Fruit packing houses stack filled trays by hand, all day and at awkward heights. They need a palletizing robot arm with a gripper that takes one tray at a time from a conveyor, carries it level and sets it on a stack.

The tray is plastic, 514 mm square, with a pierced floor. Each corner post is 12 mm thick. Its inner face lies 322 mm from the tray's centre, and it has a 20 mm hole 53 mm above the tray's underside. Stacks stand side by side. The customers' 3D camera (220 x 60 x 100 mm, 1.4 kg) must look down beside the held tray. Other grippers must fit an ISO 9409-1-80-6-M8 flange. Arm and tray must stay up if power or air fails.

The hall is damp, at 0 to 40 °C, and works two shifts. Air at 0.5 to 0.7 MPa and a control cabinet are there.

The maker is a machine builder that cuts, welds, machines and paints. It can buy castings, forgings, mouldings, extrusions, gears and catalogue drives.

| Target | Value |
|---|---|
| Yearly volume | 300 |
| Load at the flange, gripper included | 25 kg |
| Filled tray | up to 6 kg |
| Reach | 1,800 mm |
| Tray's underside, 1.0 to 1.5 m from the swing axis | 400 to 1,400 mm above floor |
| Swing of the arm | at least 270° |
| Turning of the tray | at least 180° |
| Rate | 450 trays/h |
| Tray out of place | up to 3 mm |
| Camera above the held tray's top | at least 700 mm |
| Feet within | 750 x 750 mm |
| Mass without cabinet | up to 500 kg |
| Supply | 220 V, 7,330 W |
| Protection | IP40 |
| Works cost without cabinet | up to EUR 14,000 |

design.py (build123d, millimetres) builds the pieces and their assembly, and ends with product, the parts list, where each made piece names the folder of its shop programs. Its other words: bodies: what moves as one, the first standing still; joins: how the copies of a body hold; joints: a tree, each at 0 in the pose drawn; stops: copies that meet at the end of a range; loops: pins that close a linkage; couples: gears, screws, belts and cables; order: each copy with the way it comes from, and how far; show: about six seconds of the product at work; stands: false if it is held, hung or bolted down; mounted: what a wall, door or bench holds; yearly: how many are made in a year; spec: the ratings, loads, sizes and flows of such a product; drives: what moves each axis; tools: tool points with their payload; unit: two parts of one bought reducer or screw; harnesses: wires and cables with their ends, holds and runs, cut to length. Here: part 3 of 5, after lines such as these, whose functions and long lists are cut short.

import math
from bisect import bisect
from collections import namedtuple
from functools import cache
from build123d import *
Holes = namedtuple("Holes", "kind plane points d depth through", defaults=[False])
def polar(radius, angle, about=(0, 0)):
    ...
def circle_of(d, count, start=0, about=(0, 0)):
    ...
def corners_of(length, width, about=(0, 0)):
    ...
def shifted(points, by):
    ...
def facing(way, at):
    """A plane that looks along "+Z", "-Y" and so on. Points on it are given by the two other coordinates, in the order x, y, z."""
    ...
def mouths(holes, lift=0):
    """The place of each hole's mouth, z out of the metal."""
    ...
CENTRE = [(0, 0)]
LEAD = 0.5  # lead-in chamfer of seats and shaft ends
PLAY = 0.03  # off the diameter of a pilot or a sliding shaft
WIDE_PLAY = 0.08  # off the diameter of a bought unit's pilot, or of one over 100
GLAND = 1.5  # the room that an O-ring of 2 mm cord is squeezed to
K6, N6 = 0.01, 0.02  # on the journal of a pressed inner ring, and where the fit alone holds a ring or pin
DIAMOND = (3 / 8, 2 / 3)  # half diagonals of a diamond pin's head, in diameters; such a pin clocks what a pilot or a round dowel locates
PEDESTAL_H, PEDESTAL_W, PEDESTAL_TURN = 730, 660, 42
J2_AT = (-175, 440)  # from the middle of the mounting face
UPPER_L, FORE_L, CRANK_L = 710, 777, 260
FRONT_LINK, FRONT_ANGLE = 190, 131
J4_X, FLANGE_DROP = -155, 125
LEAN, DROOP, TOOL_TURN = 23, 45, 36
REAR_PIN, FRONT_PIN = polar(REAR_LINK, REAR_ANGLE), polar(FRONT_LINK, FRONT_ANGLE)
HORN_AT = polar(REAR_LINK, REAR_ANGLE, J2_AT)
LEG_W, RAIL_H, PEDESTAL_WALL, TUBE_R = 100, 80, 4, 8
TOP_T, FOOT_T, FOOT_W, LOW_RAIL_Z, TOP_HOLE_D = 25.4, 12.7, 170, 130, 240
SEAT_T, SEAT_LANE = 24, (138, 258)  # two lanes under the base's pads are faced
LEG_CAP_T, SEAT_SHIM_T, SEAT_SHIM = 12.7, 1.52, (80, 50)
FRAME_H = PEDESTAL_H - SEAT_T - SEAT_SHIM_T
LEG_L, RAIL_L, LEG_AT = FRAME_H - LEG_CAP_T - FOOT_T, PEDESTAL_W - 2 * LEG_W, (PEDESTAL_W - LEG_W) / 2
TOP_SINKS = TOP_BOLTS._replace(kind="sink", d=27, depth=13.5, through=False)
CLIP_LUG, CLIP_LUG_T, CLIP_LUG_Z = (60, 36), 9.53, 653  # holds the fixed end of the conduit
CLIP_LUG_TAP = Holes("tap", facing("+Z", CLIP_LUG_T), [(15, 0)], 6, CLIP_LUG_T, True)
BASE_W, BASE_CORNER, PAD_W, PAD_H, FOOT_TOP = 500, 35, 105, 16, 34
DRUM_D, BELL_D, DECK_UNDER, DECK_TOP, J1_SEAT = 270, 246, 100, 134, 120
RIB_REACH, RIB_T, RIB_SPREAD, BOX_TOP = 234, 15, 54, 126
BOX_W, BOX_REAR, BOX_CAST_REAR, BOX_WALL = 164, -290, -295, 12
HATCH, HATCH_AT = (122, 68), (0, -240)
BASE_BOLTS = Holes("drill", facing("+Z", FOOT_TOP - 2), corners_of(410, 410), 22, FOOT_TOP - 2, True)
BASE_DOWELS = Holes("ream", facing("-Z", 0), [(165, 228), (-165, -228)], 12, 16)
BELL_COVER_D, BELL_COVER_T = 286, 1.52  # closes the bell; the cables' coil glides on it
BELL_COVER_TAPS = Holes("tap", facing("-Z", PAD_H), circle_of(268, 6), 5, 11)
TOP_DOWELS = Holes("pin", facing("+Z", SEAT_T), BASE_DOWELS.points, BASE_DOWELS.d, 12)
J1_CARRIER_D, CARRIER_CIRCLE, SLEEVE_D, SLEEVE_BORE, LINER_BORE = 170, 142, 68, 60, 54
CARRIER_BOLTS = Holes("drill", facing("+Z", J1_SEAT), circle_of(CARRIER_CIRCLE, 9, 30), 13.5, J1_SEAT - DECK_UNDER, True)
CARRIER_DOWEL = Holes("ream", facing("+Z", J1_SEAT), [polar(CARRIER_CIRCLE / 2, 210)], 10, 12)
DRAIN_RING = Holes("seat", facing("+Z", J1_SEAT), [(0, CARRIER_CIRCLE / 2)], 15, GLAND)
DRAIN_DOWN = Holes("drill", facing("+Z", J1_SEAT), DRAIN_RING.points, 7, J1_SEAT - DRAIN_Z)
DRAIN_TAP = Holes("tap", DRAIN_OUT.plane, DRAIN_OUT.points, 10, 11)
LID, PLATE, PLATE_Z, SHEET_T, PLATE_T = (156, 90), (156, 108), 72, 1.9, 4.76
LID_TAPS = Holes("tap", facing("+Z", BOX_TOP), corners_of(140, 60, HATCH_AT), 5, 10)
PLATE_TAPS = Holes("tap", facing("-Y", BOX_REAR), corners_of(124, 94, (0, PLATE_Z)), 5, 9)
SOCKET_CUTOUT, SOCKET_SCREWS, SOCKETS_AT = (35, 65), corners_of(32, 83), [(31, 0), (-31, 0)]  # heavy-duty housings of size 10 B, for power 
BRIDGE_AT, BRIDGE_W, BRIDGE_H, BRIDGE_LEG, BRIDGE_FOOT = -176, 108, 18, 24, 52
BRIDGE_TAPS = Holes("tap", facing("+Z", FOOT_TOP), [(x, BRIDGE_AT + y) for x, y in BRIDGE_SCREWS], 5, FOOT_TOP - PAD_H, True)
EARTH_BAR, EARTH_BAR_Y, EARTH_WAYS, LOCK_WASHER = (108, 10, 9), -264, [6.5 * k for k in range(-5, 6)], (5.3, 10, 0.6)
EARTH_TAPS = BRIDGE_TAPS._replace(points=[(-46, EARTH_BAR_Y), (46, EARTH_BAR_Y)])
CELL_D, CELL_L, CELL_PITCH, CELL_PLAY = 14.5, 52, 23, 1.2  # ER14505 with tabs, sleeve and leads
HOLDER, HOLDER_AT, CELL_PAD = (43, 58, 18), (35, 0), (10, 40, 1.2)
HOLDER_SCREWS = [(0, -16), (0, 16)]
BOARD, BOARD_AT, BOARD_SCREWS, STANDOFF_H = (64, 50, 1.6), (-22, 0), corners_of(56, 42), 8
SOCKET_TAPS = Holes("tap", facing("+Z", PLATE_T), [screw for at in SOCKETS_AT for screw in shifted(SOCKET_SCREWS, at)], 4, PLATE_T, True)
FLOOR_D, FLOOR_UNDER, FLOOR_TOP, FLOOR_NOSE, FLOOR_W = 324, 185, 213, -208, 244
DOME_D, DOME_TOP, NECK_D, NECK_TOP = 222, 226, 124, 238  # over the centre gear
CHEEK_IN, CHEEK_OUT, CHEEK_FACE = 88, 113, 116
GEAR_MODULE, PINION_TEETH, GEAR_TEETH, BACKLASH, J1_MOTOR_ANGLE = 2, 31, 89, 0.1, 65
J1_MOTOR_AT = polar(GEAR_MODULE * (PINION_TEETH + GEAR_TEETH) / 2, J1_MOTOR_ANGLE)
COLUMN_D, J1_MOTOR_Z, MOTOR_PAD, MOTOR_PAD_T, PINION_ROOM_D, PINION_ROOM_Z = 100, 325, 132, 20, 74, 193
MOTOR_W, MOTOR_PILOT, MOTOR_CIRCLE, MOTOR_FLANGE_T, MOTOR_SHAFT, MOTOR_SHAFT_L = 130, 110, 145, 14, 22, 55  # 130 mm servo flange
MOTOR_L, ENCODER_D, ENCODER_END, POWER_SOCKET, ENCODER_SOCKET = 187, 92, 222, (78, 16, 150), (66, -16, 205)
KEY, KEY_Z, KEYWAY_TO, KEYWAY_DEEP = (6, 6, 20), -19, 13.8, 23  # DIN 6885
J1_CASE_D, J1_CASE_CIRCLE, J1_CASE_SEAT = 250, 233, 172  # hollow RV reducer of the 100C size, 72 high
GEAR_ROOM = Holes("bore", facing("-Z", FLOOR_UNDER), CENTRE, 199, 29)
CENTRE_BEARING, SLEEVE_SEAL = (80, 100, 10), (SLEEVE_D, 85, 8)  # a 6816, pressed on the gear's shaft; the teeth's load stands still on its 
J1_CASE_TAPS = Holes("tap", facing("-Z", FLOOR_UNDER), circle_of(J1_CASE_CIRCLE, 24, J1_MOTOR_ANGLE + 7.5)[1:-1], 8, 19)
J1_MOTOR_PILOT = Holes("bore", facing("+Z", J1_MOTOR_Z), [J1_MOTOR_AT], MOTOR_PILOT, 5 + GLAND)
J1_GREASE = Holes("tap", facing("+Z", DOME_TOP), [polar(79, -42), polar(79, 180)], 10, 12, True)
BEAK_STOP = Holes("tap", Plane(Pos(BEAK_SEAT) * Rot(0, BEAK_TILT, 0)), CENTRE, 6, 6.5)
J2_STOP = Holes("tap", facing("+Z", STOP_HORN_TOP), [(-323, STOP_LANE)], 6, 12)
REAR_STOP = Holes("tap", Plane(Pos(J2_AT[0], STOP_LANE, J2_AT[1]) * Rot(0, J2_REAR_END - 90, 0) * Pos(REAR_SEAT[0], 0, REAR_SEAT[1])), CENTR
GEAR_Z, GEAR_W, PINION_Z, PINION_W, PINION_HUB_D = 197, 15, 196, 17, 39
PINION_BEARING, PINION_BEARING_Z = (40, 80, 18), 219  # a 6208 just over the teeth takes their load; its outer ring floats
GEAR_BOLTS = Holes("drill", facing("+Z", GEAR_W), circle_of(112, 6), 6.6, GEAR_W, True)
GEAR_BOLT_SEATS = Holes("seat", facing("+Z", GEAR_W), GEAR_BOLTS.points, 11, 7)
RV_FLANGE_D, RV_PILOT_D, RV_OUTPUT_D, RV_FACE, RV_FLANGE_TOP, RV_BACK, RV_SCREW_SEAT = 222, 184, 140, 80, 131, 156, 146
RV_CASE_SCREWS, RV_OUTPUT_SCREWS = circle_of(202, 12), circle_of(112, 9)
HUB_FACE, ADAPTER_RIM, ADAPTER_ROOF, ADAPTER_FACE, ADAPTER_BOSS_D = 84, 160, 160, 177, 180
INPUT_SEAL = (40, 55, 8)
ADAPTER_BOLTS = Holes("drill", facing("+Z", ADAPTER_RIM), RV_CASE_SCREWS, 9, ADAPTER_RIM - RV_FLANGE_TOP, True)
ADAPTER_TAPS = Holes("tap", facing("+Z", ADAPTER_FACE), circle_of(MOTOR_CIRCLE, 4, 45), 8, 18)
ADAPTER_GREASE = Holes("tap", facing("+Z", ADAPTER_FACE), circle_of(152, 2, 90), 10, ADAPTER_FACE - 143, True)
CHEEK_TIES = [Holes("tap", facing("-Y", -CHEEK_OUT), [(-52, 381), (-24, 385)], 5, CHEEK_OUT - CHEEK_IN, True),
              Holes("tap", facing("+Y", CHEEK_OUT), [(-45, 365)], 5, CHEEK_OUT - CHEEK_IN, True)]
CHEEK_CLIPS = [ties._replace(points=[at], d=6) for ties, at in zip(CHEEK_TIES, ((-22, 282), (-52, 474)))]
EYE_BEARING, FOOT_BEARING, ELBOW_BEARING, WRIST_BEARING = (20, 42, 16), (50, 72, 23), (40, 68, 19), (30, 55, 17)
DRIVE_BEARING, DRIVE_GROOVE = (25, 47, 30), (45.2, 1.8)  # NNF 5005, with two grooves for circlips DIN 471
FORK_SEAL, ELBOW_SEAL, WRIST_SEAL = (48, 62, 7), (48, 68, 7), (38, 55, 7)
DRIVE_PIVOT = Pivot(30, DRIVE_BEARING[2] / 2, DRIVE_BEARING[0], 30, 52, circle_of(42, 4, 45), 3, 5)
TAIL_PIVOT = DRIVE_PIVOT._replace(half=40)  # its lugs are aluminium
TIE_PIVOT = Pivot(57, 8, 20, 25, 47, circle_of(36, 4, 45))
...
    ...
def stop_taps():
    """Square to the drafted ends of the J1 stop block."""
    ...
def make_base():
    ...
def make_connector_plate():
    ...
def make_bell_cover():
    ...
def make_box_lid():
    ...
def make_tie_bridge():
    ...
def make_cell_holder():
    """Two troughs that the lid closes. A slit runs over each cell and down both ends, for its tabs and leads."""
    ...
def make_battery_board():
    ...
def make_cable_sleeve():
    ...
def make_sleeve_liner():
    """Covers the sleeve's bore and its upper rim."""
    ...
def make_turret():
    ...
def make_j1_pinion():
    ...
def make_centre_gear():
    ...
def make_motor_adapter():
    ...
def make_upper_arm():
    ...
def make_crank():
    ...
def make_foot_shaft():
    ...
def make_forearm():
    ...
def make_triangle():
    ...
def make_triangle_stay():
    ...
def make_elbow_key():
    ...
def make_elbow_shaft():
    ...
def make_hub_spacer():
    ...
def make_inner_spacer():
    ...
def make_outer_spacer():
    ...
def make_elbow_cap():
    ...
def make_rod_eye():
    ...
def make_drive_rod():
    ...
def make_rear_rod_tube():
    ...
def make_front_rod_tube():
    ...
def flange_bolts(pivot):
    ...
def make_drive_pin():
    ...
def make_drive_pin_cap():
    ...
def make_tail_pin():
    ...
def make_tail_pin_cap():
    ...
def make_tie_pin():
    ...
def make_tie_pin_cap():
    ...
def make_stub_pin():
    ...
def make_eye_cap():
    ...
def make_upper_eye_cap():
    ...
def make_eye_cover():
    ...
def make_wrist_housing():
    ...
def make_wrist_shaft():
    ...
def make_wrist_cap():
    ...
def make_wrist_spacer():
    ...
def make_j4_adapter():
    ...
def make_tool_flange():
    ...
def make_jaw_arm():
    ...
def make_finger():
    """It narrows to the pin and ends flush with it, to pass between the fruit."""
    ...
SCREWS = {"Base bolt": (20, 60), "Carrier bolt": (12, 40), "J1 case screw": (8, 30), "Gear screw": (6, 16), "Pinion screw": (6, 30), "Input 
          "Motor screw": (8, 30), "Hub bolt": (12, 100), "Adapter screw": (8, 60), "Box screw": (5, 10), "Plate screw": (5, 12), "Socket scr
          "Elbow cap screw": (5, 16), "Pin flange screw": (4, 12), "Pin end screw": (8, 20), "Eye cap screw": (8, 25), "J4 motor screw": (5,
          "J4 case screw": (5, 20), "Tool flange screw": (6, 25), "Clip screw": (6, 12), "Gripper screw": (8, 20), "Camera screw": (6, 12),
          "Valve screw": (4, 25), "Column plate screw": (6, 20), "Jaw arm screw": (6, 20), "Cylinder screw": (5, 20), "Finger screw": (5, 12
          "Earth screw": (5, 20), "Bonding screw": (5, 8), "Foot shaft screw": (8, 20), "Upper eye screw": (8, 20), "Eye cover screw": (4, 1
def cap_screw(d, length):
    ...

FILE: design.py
@cache
def sunk_screw(d, length):
    return turned([(0, -length), (d, -length, d / 10), (d, -0.62 * d), (2.24 * d - 0.02, 0), (0.7 * d, 0), (0.7 * d, -0.44 * d), (0, -0.44 * d)])


@cache
def dowel(d, length):
    return turned([(0, 0), (d, 0, d / 10), (d, length, d / 10), (0, length)])


def dowels(frames, holes, length, sunk=0):
    """A dowel down to the floor of each hole, in each of the frames."""
    return [frame * mouth * dowel(holes.d, length) for frame in frames for mouth in mouths(holes, -(sunk or holes.depth))]


@cache
def diamond_pin(d, length):
    """The lower half is pressed in. The head is relieved along x to two lands, a fifth of d wide: with its play it takes up 0.08 of error in that direction, in the closest hole."""
    x, y = DIAMOND[0] * d, DIAMOND[1] * d
    with BuildPart() as part:
        add(turned([(0, 0), (d + N6, 0, d / 10), (d + N6, length / 2), (d - PLAY, length / 2), (d - PLAY, length, d / 10), (0, length)]))
        prism(disc(2 * d) - outline([(x, 0), (0, y), (-x, 0), (0, -y)]), length / 2, length, mode=Mode.SUBTRACT)
    return part.part


def diamond_pins(frames, holes, length):
    """A diamond pin down to the floor of the last hole, in each of the frames. It is relieved toward the origin, which is in line with the pilot or the round dowel."""
    mouth = mouths(holes, -holes.depth)[-1]
    outward = mouths(holes)[-1].position - holes.plane.origin
    return [frame * Plane(mouth.position, x_dir=outward, z_dir=holes.plane.z_dir).location * diamond_pin(holes.d, length) for frame in frames]


def screws(name, frames, holes, lift=0):
    """A screw at each hole, in each of the frames."""
    return [frame * mouth * cap_screw(*SCREWS[name]) for frame in frames for mouth in mouths(holes, lift)]


def at_points(way, level, points):
    return Holes("drill", facing(way, level), points, 0, 0)


@cache
def ring(bore, d, width):
    return turned([(bore, 0), (d, 0), (d, width), (bore, width)])


def raceway(size):
    """Where the rings part; the balls or rollers go with the inner one."""
    bore, d, width = size
    shape = [(0.72, 0), (0.72, 0.1), (0.88, 0.8), (0.88, 0.9), (0.3, 0.9)] if size in (ELBOW_BEARING, WRIST_BEARING) else [(0.32, 0), (0.32, 0.25), (0.7, 0.35), (0.7, 0.65), (0.32, 0.75), (0.32, 1)]
    return [(bore + a * (d - bore), b * width) for a, b in shape]


@cache
def inner_ring(size):
    race = raceway(size)
    return turned([(size[0], 0), *([(race[-1][0], 0), (race[-1][0], race[1][1]), *race[1:], (race[-1][0], size[2])] if len(race) == 5 else race), (size[0], size[2])])


@cache
def outer_ring(size):
    race = [(d + 0.1, z) for d, z in raceway(size)]
    race = race[:3] if len(race) == 5 else race
    return turned([(size[1], 0), *race, (size[1], race[-1][1])])


@cache
def lip_seal(size):
    bore, d, width = size
    return turned([(bore + 1, 0), (d, 0), (d, width), (d - 3, width), (d - 3, 2), (bore + 4, 2), (bore + 4, width - 1), (bore, width - 1), (bore, width - 2.5), (bore + 1, 2)])


@cache
def o_ring(bore):
    with BuildPart() as part:
        Torus(bore / 2 + 1, 1)
    return part.part


def block(length, width, height, at, mode=Mode.ADD):
    with Locations(at):
        Box(length, width, height, mode=mode)


def make_circlip():
    with BuildPart() as part:
        add(ring(37, CIRCLIP_GROOVE[0], 1.75))
        block(20, 9, 4, (20, 0, 0), Mode.SUBTRACT)
    return part.part


def make_drive_bearing_outer():
    d, half, eye = DRIVE_BEARING[1], DRIVE_BEARING[2] / 2 - 0.5, DRIVE_ROD_T / 2
    side = [(d, eye), (DRIVE_GROOVE[0], eye), (DRIVE_GROOVE[0], eye + DRIVE_GROOVE[1]), (d, eye + DRIVE_GROOVE[1]), (d, half), (35.1, half), (35.1, 12.1), (41.1, 12.1)]
    return turned(side + [(across, -z) for across, z in reversed(side)])


def make_drive_bearing_inner():
    side = [(41, 12), (35, 12), (35, DRIVE_BEARING[2] / 2), (DRIVE_BEARING[0], DRIVE_BEARING[2] / 2)]
    return turned(side + [(across, -z) for across, z in reversed(side)])


def make_drive_circlip():
    with BuildPart() as part:
        add(ring(DRIVE_GROOVE[0], 53, 1.75))
        block(20, 5, 4, (25, 0, 0), Mode.SUBTRACT)
    return part.part


def make_locknut():
    with BuildPart() as part:
        add(turned([(ELBOW_BEARING[0], 0), (48, 0), (ELBOW_NUT[0], 2.5), (ELBOW_NUT[0], ELBOW_NUT[1]), (ELBOW_BEARING[0], ELBOW_NUT[1])]))
        with PolarLocations(ELBOW_NUT[0] / 2, 4):
            Box(5, 6, 20, mode=Mode.SUBTRACT)
    return part.part


def make_motor():
    """Frame, stator, brake and encoder of a 130 mm servo motor; the flange is z = 0."""
    bolts = circle_of(MOTOR_CIRCLE, 4, 45)
    with BuildPart() as part:
        prism(oblong(MOTOR_W, MOTOR_W, 12), 0, MOTOR_L)
        chamfer(part.edges().group_by(Axis.Z)[-1], 4)
        prism(oblong(46, 46, 10, *corners_of(MOTOR_W, MOTOR_W)), MOTOR_FLANGE_T, MOTOR_L, mode=Mode.SUBTRACT)
        for seam in (32, 128):
            with BuildSketch(Plane.XY.offset(seam)):
                Rectangle(MOTOR_W + 2, MOTOR_W + 2)
                Rectangle(MOTOR_W - 2, MOTOR_W - 2, mode=Mode.SUBTRACT)
            extrude(amount=1.5, mode=Mode.SUBTRACT)
        add(turned([(0, -5), (MOTOR_PILOT - PLAY, -5, LEAD), (MOTOR_PILOT - PLAY, 1), (ENCODER_D, 1), (ENCODER_D, ENCODER_END, 4), (0, ENCODER_END)]))
        for (x, y, z), plug in ((POWER_SOCKET, POWER_PLUG), (ENCODER_SOCKET, ENCODER_PLUG)):
            prism(disc(plug[0] - 4, (y, z)), 35, x, Plane.YZ)
        add(turned([(0, -5), (25.1, -5), (25.1, 24), (72, 24), (72, 126), (25.1, 126), (25.1, 148), (84, 148), (84, 156), (12.1, 156), (12.1, 196), (44, 196), (44, 204), (0, 204)]), mode=Mode.SUBTRACT)
        prism(disc(9, *bolts), 0, MOTOR_FLANGE_T, mode=Mode.SUBTRACT)
    return part.part


def key_place(shaft, key, z):
    return (shaft / 2 - 0.5, 0, z)


def make_motor_rotor():
    """Shaft, magnets, brake disc and code disc."""
    end = -MOTOR_SHAFT_L
    with BuildPart() as part:
        add(turned([(0, end + 18), (6, end + 18), (6, end), (MOTOR_SHAFT, end, LEAD), (MOTOR_SHAFT, -5), (25, -5), (25, 25), (70, 25), (70, 125), (25, 125), (25, 149),
                    (82, 149), (82, 155), (12, 155), (12, 199), (40, 199), (40, 201), (0, 201)]))
        block(*KEY, key_place(MOTOR_SHAFT, KEY, KEY_Z), Mode.SUBTRACT)
    return part.part


@cache
def shaft_key(shaft, key, z):
    with BuildPart() as part:
        block(*key, key_place(shaft, key, z))
    return part.part


@cache
def angled_plug(size):
    d, corner, tail = size
    with BuildPart() as part:
        prism(disc(d), -8, corner - d / 2, Plane.YZ)
        prism(disc(d - 4), -8, 0, Plane.YZ, Mode.SUBTRACT)
        prism(oblong(d - 2, d - 2, 6), corner - d / 2, corner + d / 2 - 1, Plane.YZ)
        add(Pos(corner, 0, 0) * turned([(0, -tail), (d - 4, -tail, 3), (d - 4, 14 - tail), (d - 7, 14 - tail), (d - 7, 0), (0, 0)]))
    return part.part


def make_j1_case():
    spigot, top = GEAR_ROOM.d - WIDE_PLAY, FLOOR_UNDER
    with BuildPart() as part:
        add(turned([(160.2, 138), (J1_CASE_D, 138, 1), (J1_CASE_D, top, 1), (spigot, top), (spigot, top + 2), (GEAR_ROOM.d - 3, top + 2), (GEAR_ROOM.d - 3, top + 4.8),
                    (spigot, top + 4.8), (spigot, top + 7, LEAD), (160.2, top + 7)]))
        prism(disc(9, *J1_CASE_TAPS.points), J1_CASE_SEAT, top, mode=Mode.SUBTRACT)
        with BuildSketch(Plane.XY.offset(J1_CASE_SEAT)):
            with PolarLocations(J1_CASE_CIRCLE / 2 + 10, 24, J1_MOTOR_ANGLE + 7.5):
                SlotCenterToCenter(20, 15)
        extrude(amount=DECK_TOP - J1_CASE_SEAT, mode=Mode.SUBTRACT)
    return part.part


def make_j1_carrier():
    return turned([(70, J1_SEAT), (J1_CARRIER_D - WIDE_PLAY, J1_SEAT, LEAD), (J1_CARRIER_D - WIDE_PLAY, 137.8), (160, 137.8), (160, 188), (80.2, 188), (80.2, 141), (70, 141)],
                  *[Holes("seat", facing("-Z", J1_SEAT), holes.points, d, depth)
                    for holes, d, depth in ((CARRIER_BOLTS, 12, 24), (CARRIER_DOWEL, CARRIER_DOWEL.d, 20), (DRAIN_DOWN, DRAIN_DOWN.d, FLOOR_UNDER + 3 - J1_SEAT))])


def make_j1_centre_shaft():
    return turned([(70, 142), (80, 142), (80, 189), (126, 189), (126, GEAR_Z), (80, GEAR_Z), (80, 224, LEAD), (70, 224)], Holes("seat", facing("+Z", GEAR_Z), GEAR_BOLTS.points, 6, 8))


def make_rv_case():
    pilot, top = RV_PILOT_D - WIDE_PLAY, RV_FLANGE_TOP
    return turned([(149.2, 90), (pilot, 90, 1), (pilot, CHEEK_FACE), (RV_FLANGE_D, CHEEK_FACE, 1), (RV_FLANGE_D, top, 1), (pilot, top), (pilot, top + 4), (RV_PILOT_D - 3, top + 4),
                   (RV_PILOT_D - 3, top + 6.8), (pilot, top + 6.8), (pilot, top + 10, 1), (149.2, top + 10)], Holes("drill", facing("+Z", top), RV_CASE_SCREWS, 9, 15, True))


def make_rv_carrier():
    return turned([(0, RV_FACE), (RV_OUTPUT_D - WIDE_PLAY, RV_FACE, LEAD), (RV_OUTPUT_D - WIDE_PLAY, 90), (149, 90), (149, 141), (132, 141), (132, RV_BACK), (42, RV_BACK), (42, 100), (0, 100)],
                  Holes("drill", facing("+Z", RV_BACK), RV_OUTPUT_SCREWS, 13.5, RV_BACK - RV_FACE, True), Holes("seat", facing("+Z", RV_BACK), RV_OUTPUT_SCREWS, 21, RV_BACK - RV_SCREW_SEAT),
                  Holes("seat", facing("-Z", RV_FACE), HUB_DOWELS[0].points, CARRIER_DOWEL.d, 20))


def make_rv_input_gear():
    end = -MOTOR_SHAFT_L
    with BuildPart() as part:
        add(turned([(11, end - 19), (38, end - 19, 1), (38, end - 5), (INPUT_SEAL[0], end - 3), (INPUT_SEAL[0], -6), (MOTOR_SHAFT, -6), (MOTOR_SHAFT, end), (6.6, end), (6.6, end - 12), (11, end - 12)]))
        block(KEY[0] + 0.6, KEY[1], MOTOR_SHAFT_L, key_place(MOTOR_SHAFT, KEY, end / 2), Mode.SUBTRACT)
    return part.part


J4_KEY = ((5, 5, 14), -22)
J4_SHAFT_TAP = 12


def make_j4_motor():
    with BuildPart() as part:
        prism(oblong(60, 60, 8), 0, 100)
        prism(oblong(21, 21, 5, *corners_of(60, 60)), 6, 100, mode=Mode.SUBTRACT)
        add(turned([(0, -3), (J4_MOTOR_PILOT - PLAY, -3), (J4_MOTOR_PILOT - PLAY, 120, 2), (0, 120)]))
        for x, y, z in J4_SOCKETS:
            prism(disc(ENCODER_PLUG[0] - 4, (y, z)), 25, x, Plane.YZ)
        add(turned([(0, -3), (15.1, -3), (15.1, 12), (32, 12), (32, 62), (15.1, 62), (15.1, 76), (42, 76), (42, 82), (8.1, 82), (8.1, 112), (0, 112)]), mode=Mode.SUBTRACT)
        prism(disc(5.5, *J4_MOTOR_SCREWS), 0, 6, mode=Mode.SUBTRACT)
    return part.part


def make_j4_rotor():
    with BuildPart() as part:
        add(turned([(0, J4_SHAFT_TAP - J4_SHAFT_L), (5, J4_SHAFT_TAP - J4_SHAFT_L), (5, -J4_SHAFT_L), (J4_SHAFT, -J4_SHAFT_L, LEAD), (J4_SHAFT, -3), (15, -3), (15, 13), (30, 13),
                    (30, 61), (15, 61), (15, 77), (40, 77), (40, 81), (8, 81), (8, 110), (0, 110)]))
        block(*J4_KEY[0], key_place(J4_SHAFT, *J4_KEY), Mode.SUBTRACT)
    return part.part


def make_wave_generator():
    """Its hub is drawn on the motor shaft's end by a screw."""
    end, plug, hub = -J4_SHAFT_L, J4_ADAPTER_Y - J4_MOTOR_Y, J4_HUB_Y - J4_MOTOR_Y
    with BuildPart() as part:
        add(turned([(5.5, end - 3), (26, end - 3), (26, end), (49, end), (49, plug), (26, plug), (26, hub), (J4_SHAFT, hub), (J4_SHAFT, end), (5.5, end)]))
        block(5.4, 5, J4_SHAFT_L, key_place(J4_SHAFT, J4_KEY[0], end / 2), Mode.SUBTRACT)
    return part.part


def make_j4_case():
    spigot, top = J4_SPIGOT[0] - PLAY, J4_ADAPTER_Y + J4_SPIGOT[1]
    return turned([(J4_OUTPUT_D + 0.2, J4_OUTPUT_Y + 1), (J4_BODY_D, J4_OUTPUT_Y + 1, 1), (J4_BODY_D, J4_CASE_Y), (J4_CASE_D, J4_CASE_Y), (J4_CASE_D, J4_ADAPTER_Y), (spigot, J4_ADAPTER_Y),
                   (spigot, top, LEAD), (51.2, top), (51.2, J4_OUTPUT_Y + 15.1), (J4_OUTPUT_D + 0.2, J4_OUTPUT_Y + 15.1)],
                  Holes("drill", facing("-Z", J4_CASE_Y), J4_CASE_SCREWS, 5.5, J4_ADAPTER_Y - J4_CASE_Y, True))


def make_j4_output():
    """The crossed roller bearing's inner ring, with the flexspline's cup."""
    face = J4_OUTPUT_Y
    return turned([(0, face + 3.5), (J4_OUTPUT_PILOT, face + 3.5), (J4_OUTPUT_PILOT, face), (J4_OUTPUT_D, face), (J4_OUTPUT_D, face + 15), (51, face + 15), (51, J4_ADAPTER_Y), (49.2, J4_ADAPTER_Y),
                   (49.2, face + 17), (0, face + 17)], Holes("seat", facing("-Z", face), J4_OUTPUT_SCREWS, 6, 9), Holes("seat", facing("-Z", face), OUTPUT_DOWEL.points, OUTPUT_DOWEL.d, 7))


def make_base_socket():
    with BuildPart() as part:
        prism(oblong(HOOD[0], 93, 4), 0, 4)
        prism(disc(4.5, *SOCKET_SCREWS), 0, 4, mode=Mode.SUBTRACT)
        prism(oblong(*HOOD[:2], 5), 4, SOCKET_H)
        prism(oblong(SOCKET_CUTOUT[0] - 2, SOCKET_CUTOUT[1] - 2, 3), -6, 0)
        for side in (1, -1):
            for y in (1, -1):
                prism(outline([(y * 10, 10, 3), (y * 26, 10, 3), (y * 36, 46, 3), (y * 16, 42, 3)]), side * 21.5, side * 24, Plane.YZ)
    return part.part


def make_cabinet_plug():
    with BuildPart() as part:
        prism(oblong(HOOD[0] - 0.2, HOOD[1], 5), 0, HOOD[2])
        fillet(part.edges().group_by(Axis.Z)[-1], 4)
        prism(disc(30, (HOOD_EXIT[0], HOOD_EXIT[2])), 0, -HOOD_EXIT[1], Plane.XZ)
    return part.part


def make_earth_bar():
    with BuildPart() as part:
        prism(oblong(*EARTH_BAR[:2], 1), 0, EARTH_BAR[2])
        prism(disc(5.5, *[(x, 0) for x in EARTH_WAYS]), EARTH_BAR[2], EARTH_BAR[2] + 4)
        prism(disc(5.3, *shifted(EARTH_TAPS.points, (0, -EARTH_BAR_Y))), 0, EARTH_BAR[2], mode=Mode.SUBTRACT)
    return part.part


def clip_eye(d):
    """Where the bundle lies in a P-clip, from the foot of its screw."""
    return 0, d / 2 + 8, d / 2 + CLIP_T


@cache
def p_clip(d):
    eye = clip_eye(d)[1:]
    with BuildPart() as part:
        prism(disc(d + 2 * CLIP_T, eye), -CLIP_W / 2, CLIP_W / 2, Plane.YZ)
        prism(outline([(-7, 0), (eye[0], 0), (eye[0], CLIP_FOOT), (-7, CLIP_FOOT)]), -CLIP_W / 2, CLIP_W / 2, Plane.YZ)
        prism(disc(d, eye), -CLIP_W / 2, CLIP_W / 2, Plane.YZ, Mode.SUBTRACT)
        prism(disc(6.4), 0, 2 * CLIP_T, mode=Mode.SUBTRACT)
    return part.part


def grommet(hole, bore):
    """For a window in the forearm; the wall's outside is z = 0."""
    neck, lip, under = hole - 1, hole + 6, -FORE_WALL - 0.4
    return turned([(bore, under - 2, 1.5), (hole + 2, under - 2, 1), (hole + 2, under), (neck, under), (neck, 0.2), (lip, 0.2), (lip, 3, 1.5), (bore, 3, 1.5)])


def edge_trim(length, width, corner, wall):
    """Rubber section laid round a hatch; the wall's outside is z = 0."""
    with BuildPart() as part:
        prism(oblong(length, width, corner), -wall, 0)
        prism(oblong(length + 8, width + 8, corner + 4), 0, 2)
        prism(oblong(length - 4, width - 4, corner - 2), -wall, 2, mode=Mode.SUBTRACT)
    return part.part


def make_fore_edge_trim():
    """On three sides; at the fourth the cables bend over the hub's barrel."""
    with BuildPart() as part:
        add(edge_trim(*FORE_HATCH, FORE_RIM_T))
        split(bisect_by=facing("+X", FORE_HUB_D / 2 - FORE_HATCH_AT[0]))
    return part.part


def make_upper_edge_trim():
    """On three sides; the fourth is open to the drive rod's relief."""
    with BuildPart() as part:
        add(edge_trim(*UPPER_TRIM))
        split(bisect_by=facing("+Y", UPPER_HUB_IN - UPPER_HATCH_AT[1]))
    return part.part

def make_eye_bolt():
    shank, eye, wire = GUIDE
    with BuildPart() as part:
        add(turned([(0, -10), (GUIDE_TAP.d, -10, LEAD), (GUIDE_TAP.d, shank - 2), (wire - 2, shank + 2), (0, shank + 2)]))
        with Locations(Pos(0, 0, shank + eye / 2 + wire) * Rot(0, 90, 0)):
            Torus((eye + wire) / 2, wire / 2)
    return part.part


def make_eye_nut():
    with BuildPart() as part:
        with BuildSketch():
            RegularPolygon(5, 6, major_radius=False)
        extrude(amount=5.2)
        add(turned([(6, 0), (11.6, 0, 0.7), (11.6, 5.2, 0.7), (6, 5.2)]), mode=Mode.INTERSECT)
    return part.part


def make_grease_nipple():
    with BuildPart() as part:
        add(turned([(0, -5.5), (6, -5.5, LEAD), (6, 3), (4, 4), (6.5, 6.5), (4, 9), (0, 9)]))
        with BuildSketch():
            RegularPolygon(3.5, 6, major_radius=False)
        extrude(amount=3)
    return part.part


def make_tie_mount():
    with BuildPart() as part:
        add(turned([(0, -6), (5, -6, LEAD), (5, 0), (TIE_MOUNT[0], 0), (TIE_MOUNT[0], TIE_MOUNT[1], 2), (0, TIE_MOUNT[1])]))
        block(6, 20, 2.2, (0, 0, 3.5), Mode.SUBTRACT)
    return part.part


def make_camera():
    """Hangs from z = 0; two lenses and a projector look down."""
    with BuildPart() as part:
        prism(oblong(*CAMERA[:2], 6), -CAMERA[2], 0)
        prism(disc(30, (-80, 0), (0, 0), (80, 0)), -CAMERA[2], 3 - CAMERA[2], mode=Mode.SUBTRACT)
        prism(disc(6, *[(x, 0) for x in CAMERA_SCREWS]), -13, 0, mode=Mode.SUBTRACT)
    return part.part


VALVE_OUTLETS, VALVE_PORTS = (-28, -17, 17, 28), (-11, 11)  # air and bus come in at one end and go on from the other


def make_valve_terminal():
    with BuildPart() as part:
        prism(oblong(*VALVE[:2], 2), 0, VALVE_FOOT)
        prism(oblong(32, VALVE[1] - 4, 2, (-17, 0), (17, 0)), 0, VALVE[2])
        prism(disc(9, *[(x, 0) for x in VALVE_OUTLETS]), -8, 0)
        prism(disc(4.5, *[(x, 0) for x in VALVE_SCREWS]), 0, VALVE[2], mode=Mode.SUBTRACT)
    return part.part


GUIDE_RODS, GUIDE_FLOOR, PISTON_SHUT, PISTON_L = [(-21, 0), (21, 0)], 14, 45, 10


def make_cylinder_body():
    length, high, thick = CYLINDER
    with BuildPart() as part:
        prism(oblong(high, thick, 2), 0, length, Plane.YZ)
        prism(oblong(4, 6, 1, *corners_of(20, thick)), 0, length, Plane.YZ, Mode.SUBTRACT)
        prism(disc(10, *[(x, 0) for x in CYLINDER_PORTS]), -high / 2 - 10, -high / 2, Plane.XZ)
        prism(disc(10.1, *GUIDE_RODS), GUIDE_FLOOR, length, Plane.YZ, Mode.SUBTRACT)
        prism(disc(8.1), PISTON_SHUT, length, Plane.YZ, Mode.SUBTRACT)
        prism(disc(16.1), PISTON_SHUT, PISTON_SHUT + PISTON_L + STROKE, Plane.YZ, Mode.SUBTRACT)
        prism(disc(5, *ARM_END_BOLTS.points), 0, 12, Plane.YZ, Mode.SUBTRACT)
        prism(disc(5, *ARM_DOWELS[1].points), 0, 7, Plane.YZ, Mode.SUBTRACT)
    return part.part


def make_cylinder_slide():
    with BuildPart() as part:
        prism(oblong(CYLINDER[1], 28, 2), SLIDE_FACE - 12, SLIDE_FACE, Plane.YZ)
        prism(disc(10, *GUIDE_RODS), GUIDE_FLOOR + 1 + JAW_TRAVEL, SLIDE_FACE - 1, Plane.YZ)
        prism(disc(8), PISTON_SHUT + JAW_TRAVEL, SLIDE_FACE - 1, Plane.YZ)
        prism(disc(16), PISTON_SHUT + JAW_TRAVEL, PISTON_SHUT + JAW_TRAVEL + PISTON_L, Plane.YZ)
        prism(disc(5, *[(y, 0) for y in SLIDE_SCREWS]), SLIDE_FACE - 10, SLIDE_FACE, Plane.YZ, Mode.SUBTRACT)
    return part.part


def make_tray():
    """A stacking fruit tray: slotted floor, pierced rim, and four posts with a hole each."""
    with BuildPart() as part:
        for inset, floor, mode in ((0, TRAY_UNDER, Mode.ADD), (5, TRAY_UNDER + 3, Mode.SUBTRACT)):
            with BuildSketch(Plane.XY.offset(floor)):
                Rectangle(TRAY_W - 2 * inset, TRAY_W - 2 * inset)
                Rectangle(*[2 * (TRAY_POST_AT + TRAY_POST[0] - inset)] * 2, rotation=45, mode=Mode.INTERSECT)
            extrude(amount=TRAY_RIM - floor, mode=mode)
        prism(oblong(170, 12, 5, *[(x, 40 * k) for x in (-100, 100) for k in range(-5, 6)]), TRAY_UNDER, TRAY_RIM, mode=Mode.SUBTRACT)
        for plane in (Plane.XZ, Plane.YZ):
            with BuildSketch(plane), Locations((0, TRAY_UNDER + 13)), GridLocations(28, 1, 14, 1):
                Rectangle(16, 10)
            extrude(amount=TRAY_W, both=True, mode=Mode.SUBTRACT)
        for k in range(4):
            with BuildSketch(Plane.YZ.rotated((0, 0, 45 + 90 * k)).offset(TRAY_POST_AT)):
                add(outline([(-TRAY_POST[1] / 2, TRAY_UNDER), (TRAY_POST[1] / 2, TRAY_UNDER), (TRAY_POST[1] / 2 - 3, TRAY_TOP, 8), (3 - TRAY_POST[1] / 2, TRAY_TOP, 8)]))
                add(disc(TRAY_HOLE_D, (0, JAW_Z + JAW_PIN_Y - (TRAY_HOLE_D - JAW_PIN[0]) / 2)), mode=Mode.SUBTRACT)
            extrude(amount=TRAY_POST[0])
    return part.part


# ---- Where the links stand
def link(at, angle=0):
    return Pos(at[0], 0, PEDESTAL_H + at[1]) * Rot(90, 0, 0) * Rot(0, 0, angle)


def up(z):
    return Pos(0, 0, z)


def spin(angle):
    return Rot(0, 0, angle)


FLIP, UPRIGHT, ACROSS = Rot(180, 0, 0), Rot(0, 90, 0), spin(90)
ELBOW_AT = polar(UPPER_L, 90 + LEAN, J2_AT)
WRIST_AT = polar(FORE_L, 180 + DROOP, ELBOW_AT)
GROUND, TURRET = spin(PEDESTAL_TURN), up(PEDESTAL_H)
BASE = GROUND * TURRET
QUARTERS = [GROUND * spin(90 * k) for k in range(4)]
LEG_TOPS = [GROUND * Pos(*at, FRAME_H) for at in corners_of(2 * LEG_AT, 2 * LEG_AT)]
BOX_PLATE, BOX_LID = BASE * Pos(0, BOX_REAR, PLATE_Z) * Rot(90, 0, 0), BASE * Pos(*HATCH_AT, BOX_TOP)
SOCKETS = [BOX_PLATE * Pos(*at, PLATE_T) for at in SOCKETS_AT]
BRIDGE, EARTH = BASE * Pos(0, BRIDGE_AT, FOOT_TOP), BASE * Pos(0, EARTH_BAR_Y, FOOT_TOP + LOCK_WASHER[2])
LUG = GROUND * Pos(CLIP_LUG_T / 2, -(PEDESTAL_W + CLIP_LUG[0]) / 2, CLIP_LUG_Z) * spin(-90) * Rot(90, 0, 0)
CELLS, PCB = BOX_LID * Pos(*HOLDER_AT) * FLIP, BOX_LID * Pos(*BOARD_AT, SHEET_T - STANDOFF_H) * FLIP
J1_MOTOR, CENTRE_SHAFT = TURRET * Pos(*J1_MOTOR_AT, J1_MOTOR_Z) * ACROSS, TURRET * spin(J1_MOTOR_ANGLE)
J1_ROTOR = J1_MOTOR * spin(J1_MOTOR_ANGLE - 90)
SHOULDERS = [link(J2_AT), link(J2_AT) * FLIP]
UPPER, CRANK, FORE, TRIANGLE, WRIST = link(J2_AT, 90 + LEAN), link(J2_AT, DROOP), link(ELBOW_AT, 180 + DROOP), link(ELBOW_AT), link(WRIST_AT)
HUBS = [UPPER, CRANK * FLIP]
MOTORS = [J1_MOTOR] + [side * up(ADAPTER_FACE) for side in SHOULDERS]
ROTORS = [J1_ROTOR] + MOTORS[1:]
POWER_PLUGS, ENCODER_PLUGS = [[motor * Pos(*socket) * Rot(swivel, 0, 0) for motor, swivel in zip(MOTORS, (90, 0, 0))] for socket in (POWER_SOCKET, ENCODER_SOCKET)]
ELBOWS, WRISTS = [TRIANGLE, TRIANGLE * FLIP], [WRIST, WRIST * FLIP]
DRIVE_PINS = [CRANK * Pos(CRANK_L, 0), FORE * Pos(-CRANK_L, 0)]
TIE_PINS = [TRIANGLE * Pos(*FRONT_PIN), WRIST * Pos(*FRONT_PIN)]
STUBS = [frame * Pos(*REAR_PIN, REAR_ROD_Z) * FLIP for frame in (SHOULDERS[0], TRIANGLE)]
PINS = list(zip(DRIVE_PINS, (DRIVE_PIVOT, TAIL_PIVOT))) + [(pin, TIE_PIVOT) for pin in TIE_PINS] + [(WRIST, WRIST_PIVOT)]
RODS = [link(polar(CRANK_L, DROOP, J2_AT), 90 + LEAN), link(HORN_AT, 90 + LEAN) * up(REAR_ROD_Z), link(polar(FRONT_LINK, FRONT_ANGLE, ELBOW_AT), 180 + DROOP)]
ROD_ENDS = [rod * end for rod, length in zip(RODS, (UPPER_L, UPPER_L, FORE_L)) for end in (Pos(), Pos(length, 0) * spin(180))]
DRIVE_EYES, EYES = ROD_ENDS[:2], ROD_ENDS[2:]
J4 = TURRET * Pos(WRIST_AT[0] + J4_X, 0, WRIST_AT[1])
J4_MOTOR, TOOL = J4 * up(J4_MOTOR_Y), J4 * up(-FLANGE_DROP) * spin(TOOL_TURN)
J4_PLUGS = [J4_MOTOR * Pos(*socket) * Rot(90, 0, 0) for socket in J4_SOCKETS]
CAMERA_AT = TOOL * Pos(CAMERA_X, BOOM_Y, MAST_TOP - TUBE)
VALVES = [TOOL * spin(angle) * Pos(0, VALVE_X, DECK_Z + DECK_T) for angle in (90, -90)]
JAWS = [TOOL * spin(135 + 90 * k) * Pos(POST_W / 2, 0, JAW_Z) * Rot(90, 0, 0) for k in range(4)]
CYLINDERS = [jaw * Pos(ARM_L, 0) for jaw in JAWS]
FINGERS = [cylinder * Pos(SLIDE_FACE, 0) * UPRIGHT for cylinder in CYLINDERS]
J1_BUFFERS = [BASE * mouths(tap)[0] for tap in stop_taps()]
BUFFERS = [frame * mouths(holes)[0] for frame, holes in ((TURRET, J2_STOP), (TURRET, REAR_STOP), (UPPER, ELBOW_STOP), (CRANK, EAR_STOP), (TURRET, BEAK_STOP))]
TIES = ([TURRET * mouths(side)[0] * ACROSS for side in CHEEK_TIES] + [TURRET * mouth * ACROSS * FLIP for mouth in mouths(CHEEK_TIES[0], CHEEK_IN - CHEEK_OUT)]
        + [UPPER * mouth for mouth in mouths(UPPER_TIES)] + [FORE * mouths(holes)[0] for holes in [FORE_INNER_TIE] + FORE_TIES] + [WRIST * mouths(WRIST_TIE)[0] * spin(150)])
CLIPS = [("Conduit clip", LUG * mouths(CLIP_LUG_TAP)[0] * spin(-90)), ("Conduit clip", TURRET * mouths(CHEEK_CLIPS[0])[0] * spin(-15)),
         ("Harness clip", TURRET * mouths(CHEEK_CLIPS[1], CHEEK_IN - CHEEK_OUT)[0] * FLIP * spin(-90)),
         ("Tool clip", WRIST * mouths(WRIST_CLIP)[0] * spin(195)), ("Tool clip", TOOL * mouths(MOUNT_CLIP, -MOUNT_T)[0])]
BONDS = [UPPER * mouths(UPPER_EARTH)[0], FORE * mouths(FORE_EARTH)[0]]
NIPPLES = [UPPER * mouths(nipple)[0] for nipple in ELBOW_NIPPLES] + [FORE * mouths(NOSE_NIPPLE)[0], J4 * mouths(J4_PORTS[0])[0]]
PORTS = [FORE * mouths(HUB_PORT)[0], J4 * mouths(J4_PORTS[1])[0]]
EYE_BOLT = UPPER * mouths(GUIDE_TAP)[0]
GROMMETS = [FORE * Pos(*FORE_WINDOWS[0][0], 37), FORE * Pos(*FORE_WINDOWS[1][0], 34), FORE * Pos(*FORE_FAR_WINDOW[0], -34.3) * FLIP]
TRIMS = [UPPER * Pos(*UPPER_TRIM_AT, UPPER_HATCH_AT[1]) * spin(UPPER_TRIM_TILT) * Rot(90, 0, 0), FORE * Pos(*FORE_HATCH_AT) * Rot(-90, 0, 0)]
SIDES = (1, -1)

if __name__ == "__main__":
    leg, rail, foot, adapter, eye, circlip = make_pedestal_leg(), make_pedestal_rail(), make_pedestal_foot(), make_motor_adapter(), make_rod_eye(), make_circlip()
    motor, rotor, rv_case, rv_carrier, input_gear = make_motor(), make_motor_rotor(), make_rv_case(), make_rv_carrier(), make_rv_input_gear()
    jaw_arm, cylinder_body, cylinder_slide, finger, tie_mount = make_jaw_arm(), make_cylinder_body(), make_cylinder_slide(), make_finger(), make_tie_mount()
    buffer = lambda d, high, stud: turned([(0, -stud), (6, -stud, LEAD), (6, 0), (d, 0), (d, high, 2), (0, high)])
    grease_plug = turned([(0, -8), (10, -8, LEAD), (10, 0), (14, 0), (14, 3, LEAD), (5.5, 3), (5.5, -2), (0, -2)])
    button_screw = turned([(0, -20), (8, -20, LEAD), (8, 0), (14, 0), (14, 0.7), (12.7, 1.8), (5.6, 4.4), (5.5, 1.8), (0, 1.8)])
    holder_screw = turned([(0, -9.5), (2.9, -9.5, 1), (2.9, 0), (5.6, 0), (5.6, 2.2, 1), (0, 2.2)])
    port_plug = turned([(0, -8), (6, -8, LEAD), (6, 0), (3.2, 0), (3.2, -3), (0, -3)])
    clinch_nut = lambda d, shank, body, high: turned([(d, -0.9), (shank, -0.9), (shank, 0), (body, 0), (body, high), (d, high)])
    assembly = Compound(children=[
        GROUND * up(PEDESTAL_H - SEAT_T) * make_pedestal_top(),  # Pedestal top-1
        *[q * Pos(LEG_AT, LEG_AT, FOOT_T + LEG_L / 2) * UPRIGHT * leg for q in QUARTERS],  # Pedestal leg
        *[q * Pos(0, LEG_AT, z) * rail for z in (LOW_RAIL_Z, FRAME_H - RAIL_H / 2) for q in QUARTERS],  # Pedestal rail
        *[q * Pos((PEDESTAL_W - FOOT_W) / 2, (PEDESTAL_W - FOOT_W) / 2) * foot for q in QUARTERS],  # Pedestal foot
        *[top * up(-LEG_CAP_T) * make_leg_cap() for top in LEG_TOPS],  # Leg cap
        *[top * make_seat_shim() for top in LEG_TOPS],  # Seat shim
        *[GROUND * mouth * sunk_screw(12, 40) for mouth in mouths(TOP_SINKS, PEDESTAL_H - SEAT_T - 0.07)],  # Seat screw
        LUG * make_clip_lug(),  # Clip lug-1
        BASE * make_base(),  # Base-1
        BASE * Pos(*BASE_DOWELS.points[0], -TOP_DOWELS.depth) * dowel(BASE_DOWELS.d, 24),  # Base dowel-1
        *diamond_pins([BASE * up(-SEAT_T)], TOP_DOWELS, 24),  # Diamond pin
        *[BASE * mouth * ring(21, 37, 3) for mouth in mouths(BASE_BOLTS)],  # Base washer
        *screws("Base bolt", [BASE], BASE_BOLTS, 3),  # Base bolt
        BOX_PLATE * make_connector_plate(),  # Connector plate-1
        BOX_LID * make_box_lid(),  # Box lid-1
        BRIDGE * make_tie_bridge(),  # Tie bridge-1
        *screws("Box screw", [BASE], BRIDGE_TAPS, SHEET_T),  # Box screw
        *screws("Plate screw", [BASE], PLATE_TAPS, PLATE_T),  # Plate screw
        *screws("Box screw", [BASE], LID_TAPS, SHEET_T),  # Box screw
        BASE * up(PAD_H - BELL_COVER_T) * make_bell_cover(),  # Bell cover-1
        *screws("Box screw", [BASE], BELL_COVER_TAPS, BELL_COVER_T),  # Box screw
        EARTH * make_earth_bar(),  # Earth bar-1
        *[place * ring(*LOCK_WASHER) for place in [BASE * mouth for mouth in mouths(EARTH_TAPS)] + BONDS],  # Earth lock washer
        *screws("Earth screw", [BASE], EARTH_TAPS, LOCK_WASHER[2] + EARTH_BAR[2]),  # Earth screw
        *screws("Bonding screw", BONDS, at_points("+Z", LOCK_WASHER[2], CENTRE)),  # Bonding screw
        *[place * make_base_socket() for place in SOCKETS],  # Base socket
        *screws("Socket screw", [BOX_PLATE], SOCKET_TAPS, 4),  # Socket screw
        *[place * up(SOCKET_H) * make_cabinet_plug() for place in SOCKETS],  # Cabinet plug
        CELLS * make_cell_holder(),  # Cell holder-1
        *[CELLS * Pos(s * CELL_PITCH / 2, 0) * plate(oblong(*CELL_PAD[:2], 1), CELL_PAD[2] + 0.3) for s in SIDES],  # Cell pad
        *[CELLS * Pos(s * CELL_PITCH / 2, CELL_L / 2, CELL_D / 2 + CELL_PAD[2]) * Rot(90, 0, 0) * turned([(0, 0), (CELL_D, 0, 1), (CELL_D, CELL_L, 1), (0, CELL_L)]) for s in SIDES],  # Encoder cell
        *[CELLS * Pos(*at, -SHEET_T) * FLIP * holder_screw for at in HOLDER_SCREWS],  # Holder screw
        PCB * make_battery_board(),  # Battery board-1
        *[PCB * Pos(*at, -STANDOFF_H) * ring(3, 4.2, STANDOFF_H) for at in BOARD_SCREWS],  # Standoff
        *screws("Board screw", [PCB], at_points("+Z", BOARD[2], BOARD_SCREWS)),  # Board screw
        BASE * make_cable_sleeve(),  # Cable sleeve-1
        BASE * make_sleeve_liner(),  # Sleeve liner-1
        BASE * mouths(DRAIN_RING, -GLAND / 2)[0] * o_ring(DRAIN_RING.d - 4),  # Drain O-ring-1
        *diamond_pins([BASE], CARRIER_DOWEL, 24),  # Carrier dowel
        *diamond_pins(HUBS, HUB_DOWELS[0], 24),  # Carrier dowel
        BASE * up(J1_SEAT - GLAND / 2) * o_ring(SLEEVE_RING_D),  # Sleeve O-ring-1
        BASE * make_j1_carrier(),  # J1 reducer carrier-1
        *screws("Carrier bolt", [BASE], at_points("-Z", DECK_UNDER, CARRIER_BOLTS.points)),  # Carrier bolt
        TURRET * make_j1_case(),  # J1 reducer case-1
        *screws("J1 case screw", [TURRET], J1_CASE_TAPS, FLOOR_UNDER - J1_CASE_SEAT),  # J1 case screw
        TURRET * up(FLOOR_UNDER + 3.4) * o_ring(GEAR_ROOM.d - 3),  # J1 O-ring-1
        CENTRE_SHAFT * make_j1_centre_shaft(),  # J1 reducer input-1
        CENTRE_SHAFT * up(GEAR_Z) * make_centre_gear(),  # Centre gear-1
        *screws("Gear screw", [CENTRE_SHAFT * up(GEAR_Z)], GEAR_BOLTS, -GEAR_BOLT_SEATS.depth),  # Gear screw
        TURRET * up(FLOOR_UNDER + GEAR_ROOM.depth) * inner_ring(CENTRE_BEARING),  # Centre bearing inner-1
        TURRET * up(FLOOR_UNDER + GEAR_ROOM.depth) * outer_ring(CENTRE_BEARING),  # Centre bearing outer-1
        TURRET * up(NECK_TOP - 1) * FLIP * lip_seal(SLEEVE_SEAL),  # Sleeve seal-1
        TURRET * make_turret(),  # Turret-1
        J1_MOTOR * up(GLAND / 2 - J1_MOTOR_PILOT.depth) * o_ring(MOTOR_PILOT - 4),  # Motor O-ring-1
        J1_ROTOR * up(PINION_Z - J1_MOTOR_Z) * make_j1_pinion(),  # J1 pinion-1
        J1_ROTOR * up(PINION_BEARING_Z - J1_MOTOR_Z) * inner_ring(PINION_BEARING),  # Pinion bearing inner-1
        J1_ROTOR * up(PINION_BEARING_Z - J1_MOTOR_Z) * outer_ring(PINION_BEARING),  # Pinion bearing outer-1
        *screws("Pinion screw", [J1_ROTOR], at_points("-Z", PINION_Z + PINION[-1][1] - J1_MOTOR_Z, CENTRE)),  # Pinion screw
        *[place * motor for place in MOTORS],  # Servo motor
        *[place * rotor for place in ROTORS],  # Servo rotor
        *[place * shaft_key(MOTOR_SHAFT, KEY, KEY_Z) for place in ROTORS],  # Motor key
        *screws("Motor screw", MOTORS, at_points("+Z", MOTOR_FLANGE_T, ADAPTER_TAPS.points)),  # Motor screw
        *[place * angled_plug(POWER_PLUG) for place in POWER_PLUGS],  # Power plug
        *[place * angled_plug(ENCODER_PLUG) for place in ENCODER_PLUGS + J4_PLUGS[1:]],  # Encoder plug
        *[side * rv_case for side in SHOULDERS],  # Shoulder reducer case
        *[hub * rv_carrier for hub in HUBS],  # Shoulder reducer carrier
        *[place * input_gear for place in MOTORS[1:]],  # Shoulder input gear
        *screws("Input gear screw", MOTORS[1:], at_points("-Z", -MOTOR_SHAFT_L - 12, CENTRE)),  # Input gear screw
        *screws("Hub bolt", HUBS, at_points("+Z", RV_SCREW_SEAT, RV_OUTPUT_SCREWS)),  # Hub bolt
        *[hub * up(RV_FACE - GLAND / 2) * o_ring(HUB_GROOVE[0]) for hub in HUBS],  # Hub O-ring
        *[side * up(RV_FLANGE_TOP + 5.4) * o_ring(RV_PILOT_D - 3) for side in SHOULDERS],  # Shoulder O-ring
        *[side * adapter for side in SHOULDERS],  # Motor adapter
        *[side * up(ADAPTER_ROOF + 2 + INPUT_SEAL[2]) * FLIP * lip_seal(INPUT_SEAL) for side in SHOULDERS],  # Input seal
        *screws("Adapter screw", SHOULDERS, ADAPTER_BOLTS),  # Adapter screw
        *[TURRET * mouth * grease_plug for mouth in mouths(J1_GREASE)],  # Grease plug
        *[side * mouth * grease_plug for side in SHOULDERS for mouth in mouths(ADAPTER_GREASE)],  # Grease plug
        *[BASE * mouth * grease_plug for mouth in mouths(DRAIN_TAP)],  # Grease plug
        *[place * make_grease_nipple() for place in NIPPLES],  # Grease nipple
        UPPER * make_upper_arm(),  # Upper arm-1
        EYE_BOLT * make_eye_bolt(),  # Eye bolt-1
        EYE_BOLT * make_eye_nut(),  # Eye bolt nut-1
        CRANK * make_crank(),  # Crank-1
        CRANK * make_foot_shaft(),  # Foot shaft-1
        *screws("Foot shaft screw", [CRANK], FOOT_BOLTS, -FOOT_BOLT_SEATS.depth),  # Foot shaft screw
        UPPER * up(FOOT_BEARING_Z) * ring(FOOT_BEARING[0], FOOT_RACE, FOOT_BEARING[2]),  # Foot bearing inner-1
        UPPER * up(FOOT_BEARING_Z) * ring(FOOT_RACE + 0.1, *FOOT_BEARING[1:]),  # Foot bearing outer-1
        FORE * make_forearm(),  # Forearm-1
        *[place * port_plug for place in PORTS],  # Port plug
        TRIANGLE * make_elbow_shaft(),  # Elbow shaft-1
        *[side * up(ELBOW_KEY_Z) * make_elbow_key() for side in ELBOWS],  # Elbow key
        TRIANGLE * make_hub_spacer(),  # Hub spacer-1
        ELBOWS[1] * up(ELBOW_STACK) * make_locknut(),  # Elbow locknut-1
        *[side * make_inner_spacer() for side in ELBOWS],  # Inner spacer
        *[side * up(ELBOW_CONE_Z - SHIM[2]) * ring(*SHIM) for side in ELBOWS],  # Elbow shim
        *[side * make_outer_spacer() for side in ELBOWS],  # Outer spacer
        *[side * up(z) * inner_ring(ELBOW_BEARING) for z in (ELBOW_CONE_Z, HUB_CONE_Z) for side in ELBOWS],  # Elbow bearing cone
        *[side * up(z) * outer_ring(ELBOW_BEARING) for z in (ELBOW_CONE_Z, HUB_CONE_Z) for side in ELBOWS],  # Elbow bearing cup
        *[side * up(FORK_GAP + 2) * lip_seal(FORK_SEAL) for side in ELBOWS],  # Fork seal
        *[side * up(z) * FLIP * lip_seal(ELBOW_SEAL) for z in (HUB_FACE - 1, FORE_HUB) for side in ELBOWS],  # Elbow seal
        TRIANGLE * make_triangle(),  # Triangle-1
        TRIANGLE * make_triangle_stay(),  # Triangle stay-1
        *[side * up(TRIANGLE_FACE) * make_elbow_cap() for side in ELBOWS],  # Elbow cap
        *screws("Elbow cap screw", ELBOWS, TRIANGLE_TAPS[0], ELBOW_CAP_T - ELBOW_CAP_SEATS.depth),  # Elbow cap screw
        RODS[0] * make_drive_rod(),  # Drive rod-1
        *[place * make_drive_bearing_inner() for place in DRIVE_EYES],  # Drive bearing inner

        *[place * make_drive_bearing_outer() for place in DRIVE_EYES],  # Drive bearing outer
        *[side * up(DRIVE_ROD_T / 2) * make_drive_circlip() for place in DRIVE_EYES for side in (place, place * FLIP)],  # Drive circlip
        RODS[1] * make_rear_rod_tube(),  # Rear rod tube-1
        RODS[2] * make_front_rod_tube(),  # Front rod tube-1
        *[place * eye for place in EYES],  # Rod eye
        *[place * up(-EYE_BEARING[2] / 2) * inner_ring(EYE_BEARING) for place in EYES],  # Eye bearing inner
        *[place * up(-EYE_BEARING[2] / 2) * outer_ring(EYE_BEARING) for place in EYES],  # Eye bearing outer
        *[place * up(EYE_BEARING[2] / 2) * circlip for place in EYES],  # Circlip
        DRIVE_PINS[0] * make_drive_pin(),  # Drive pin-1
        DRIVE_PINS[0] * FLIP * make_drive_pin_cap(),  # Drive pin cap-1
        DRIVE_PINS[1] * make_tail_pin(),  # Tail pin-1
        DRIVE_PINS[1] * FLIP * make_tail_pin_cap(),  # Tail pin cap-1
        *[pin * make_tie_pin() for pin in TIE_PINS],  # Tie pin
        *[pin * FLIP * make_tie_pin_cap() for pin in TIE_PINS],  # Tie pin cap
        *[screw for pin, pivot in PINS for screw in screws("Pin flange screw", [pin], flange_bolts(pivot))],  # Pin flange screw
        *[pin * FLIP * up(cap_seat(pivot)) * button_screw for pin, pivot in PINS[:2]],  # Drive pin screw
        *[pin * FLIP * up(cap_seat(pivot)) * cap_screw(*SCREWS["Pin end screw"]) for pin, pivot in PINS[2:]],  # Pin end screw
        *[stub * make_stub_pin() for stub in STUBS],  # Stub pin
        STUBS[0] * FLIP * make_eye_cap(),  # Eye cap-1
        *screws("Eye cap screw", STUBS[:1], at_points("-Z", -EYE_CAP_TOP, CENTRE)),  # Eye cap screw
        STUBS[1] * FLIP * make_upper_eye_cap(),  # Upper eye cap-1
        *screws("Upper eye screw", STUBS[1:], at_points("-Z", -UPPER_EYE_SEAT, CENTRE)),  # Upper eye screw
        STUBS[1] * FLIP * up(EYE_COVER_Z) * make_eye_cover(),  # Eye cover-1
        *screws("Eye cover screw", [STUBS[1] * FLIP], EYE_COVER_TAPS, EYE_COVER_T),  # Eye cover screw
        WRIST * make_wrist_housing(),  # Wrist housing-1
        WRIST * make_wrist_shaft(),  # Wrist shaft-1
        WRISTS[1] * make_wrist_cap(),  # Wrist cap-1
        WRIST * make_wrist_spacer(),  # Wrist spacer-1
        *[side * up(WRIST_CONE_Z) * inner_ring(WRIST_BEARING) for side in WRISTS],  # Wrist bearing cone
        *[side * up(WRIST_CONE_Z) * outer_ring(WRIST_BEARING) for side in WRISTS],  # Wrist bearing cup
        *[side * up(NOSE_HALF) * FLIP * lip_seal(WRIST_SEAL) for side in WRISTS],  # Wrist seal
        J4 * make_j4_adapter(),  # J4 adapter-1
        J4_MOTOR * make_j4_motor(),  # J4 motor-1
        J4_MOTOR * make_j4_rotor(),  # J4 rotor-1
        J4_PLUGS[0] * angled_plug(ENCODER_PLUG),  # J4 power plug-1
        J4_MOTOR * shaft_key(J4_SHAFT, *J4_KEY),  # J4 key-1
        J4_MOTOR * make_wave_generator(),  # Wave generator-1
        *screws("J4 shaft screw", [J4_MOTOR], at_points("-Z", -J4_SHAFT_L - 3, CENTRE)),  # J4 shaft screw
        J4 * up(J4_SEAL_Y + J4_SEAL[2]) * FLIP * lip_seal(J4_SEAL),  # J4 seal-1
        J4 * up(J4_ADAPTER_Y + GLAND / 2) * o_ring(J4_GROOVE[0]),  # J4 O-ring-1
        *screws("J4 adapter screw", [J4], J4_ADAPTER_BOLTS, -J4_ADAPTER_SEATS.depth),  # J4 adapter screw
        *screws("J4 motor screw", [J4], J4_ADAPTER_TAPS, 6),  # J4 motor screw
        J4 * make_j4_case(),  # J4 reducer case-1
        J4 * spin(TOOL_TURN) * make_j4_output(),  # J4 reducer output-1
        *screws("J4 case screw", [J4], at_points("-Z", J4_CASE_Y, J4_CASE_SCREWS)),  # J4 case screw
        TOOL * make_tool_flange(),  # Tool flange-1
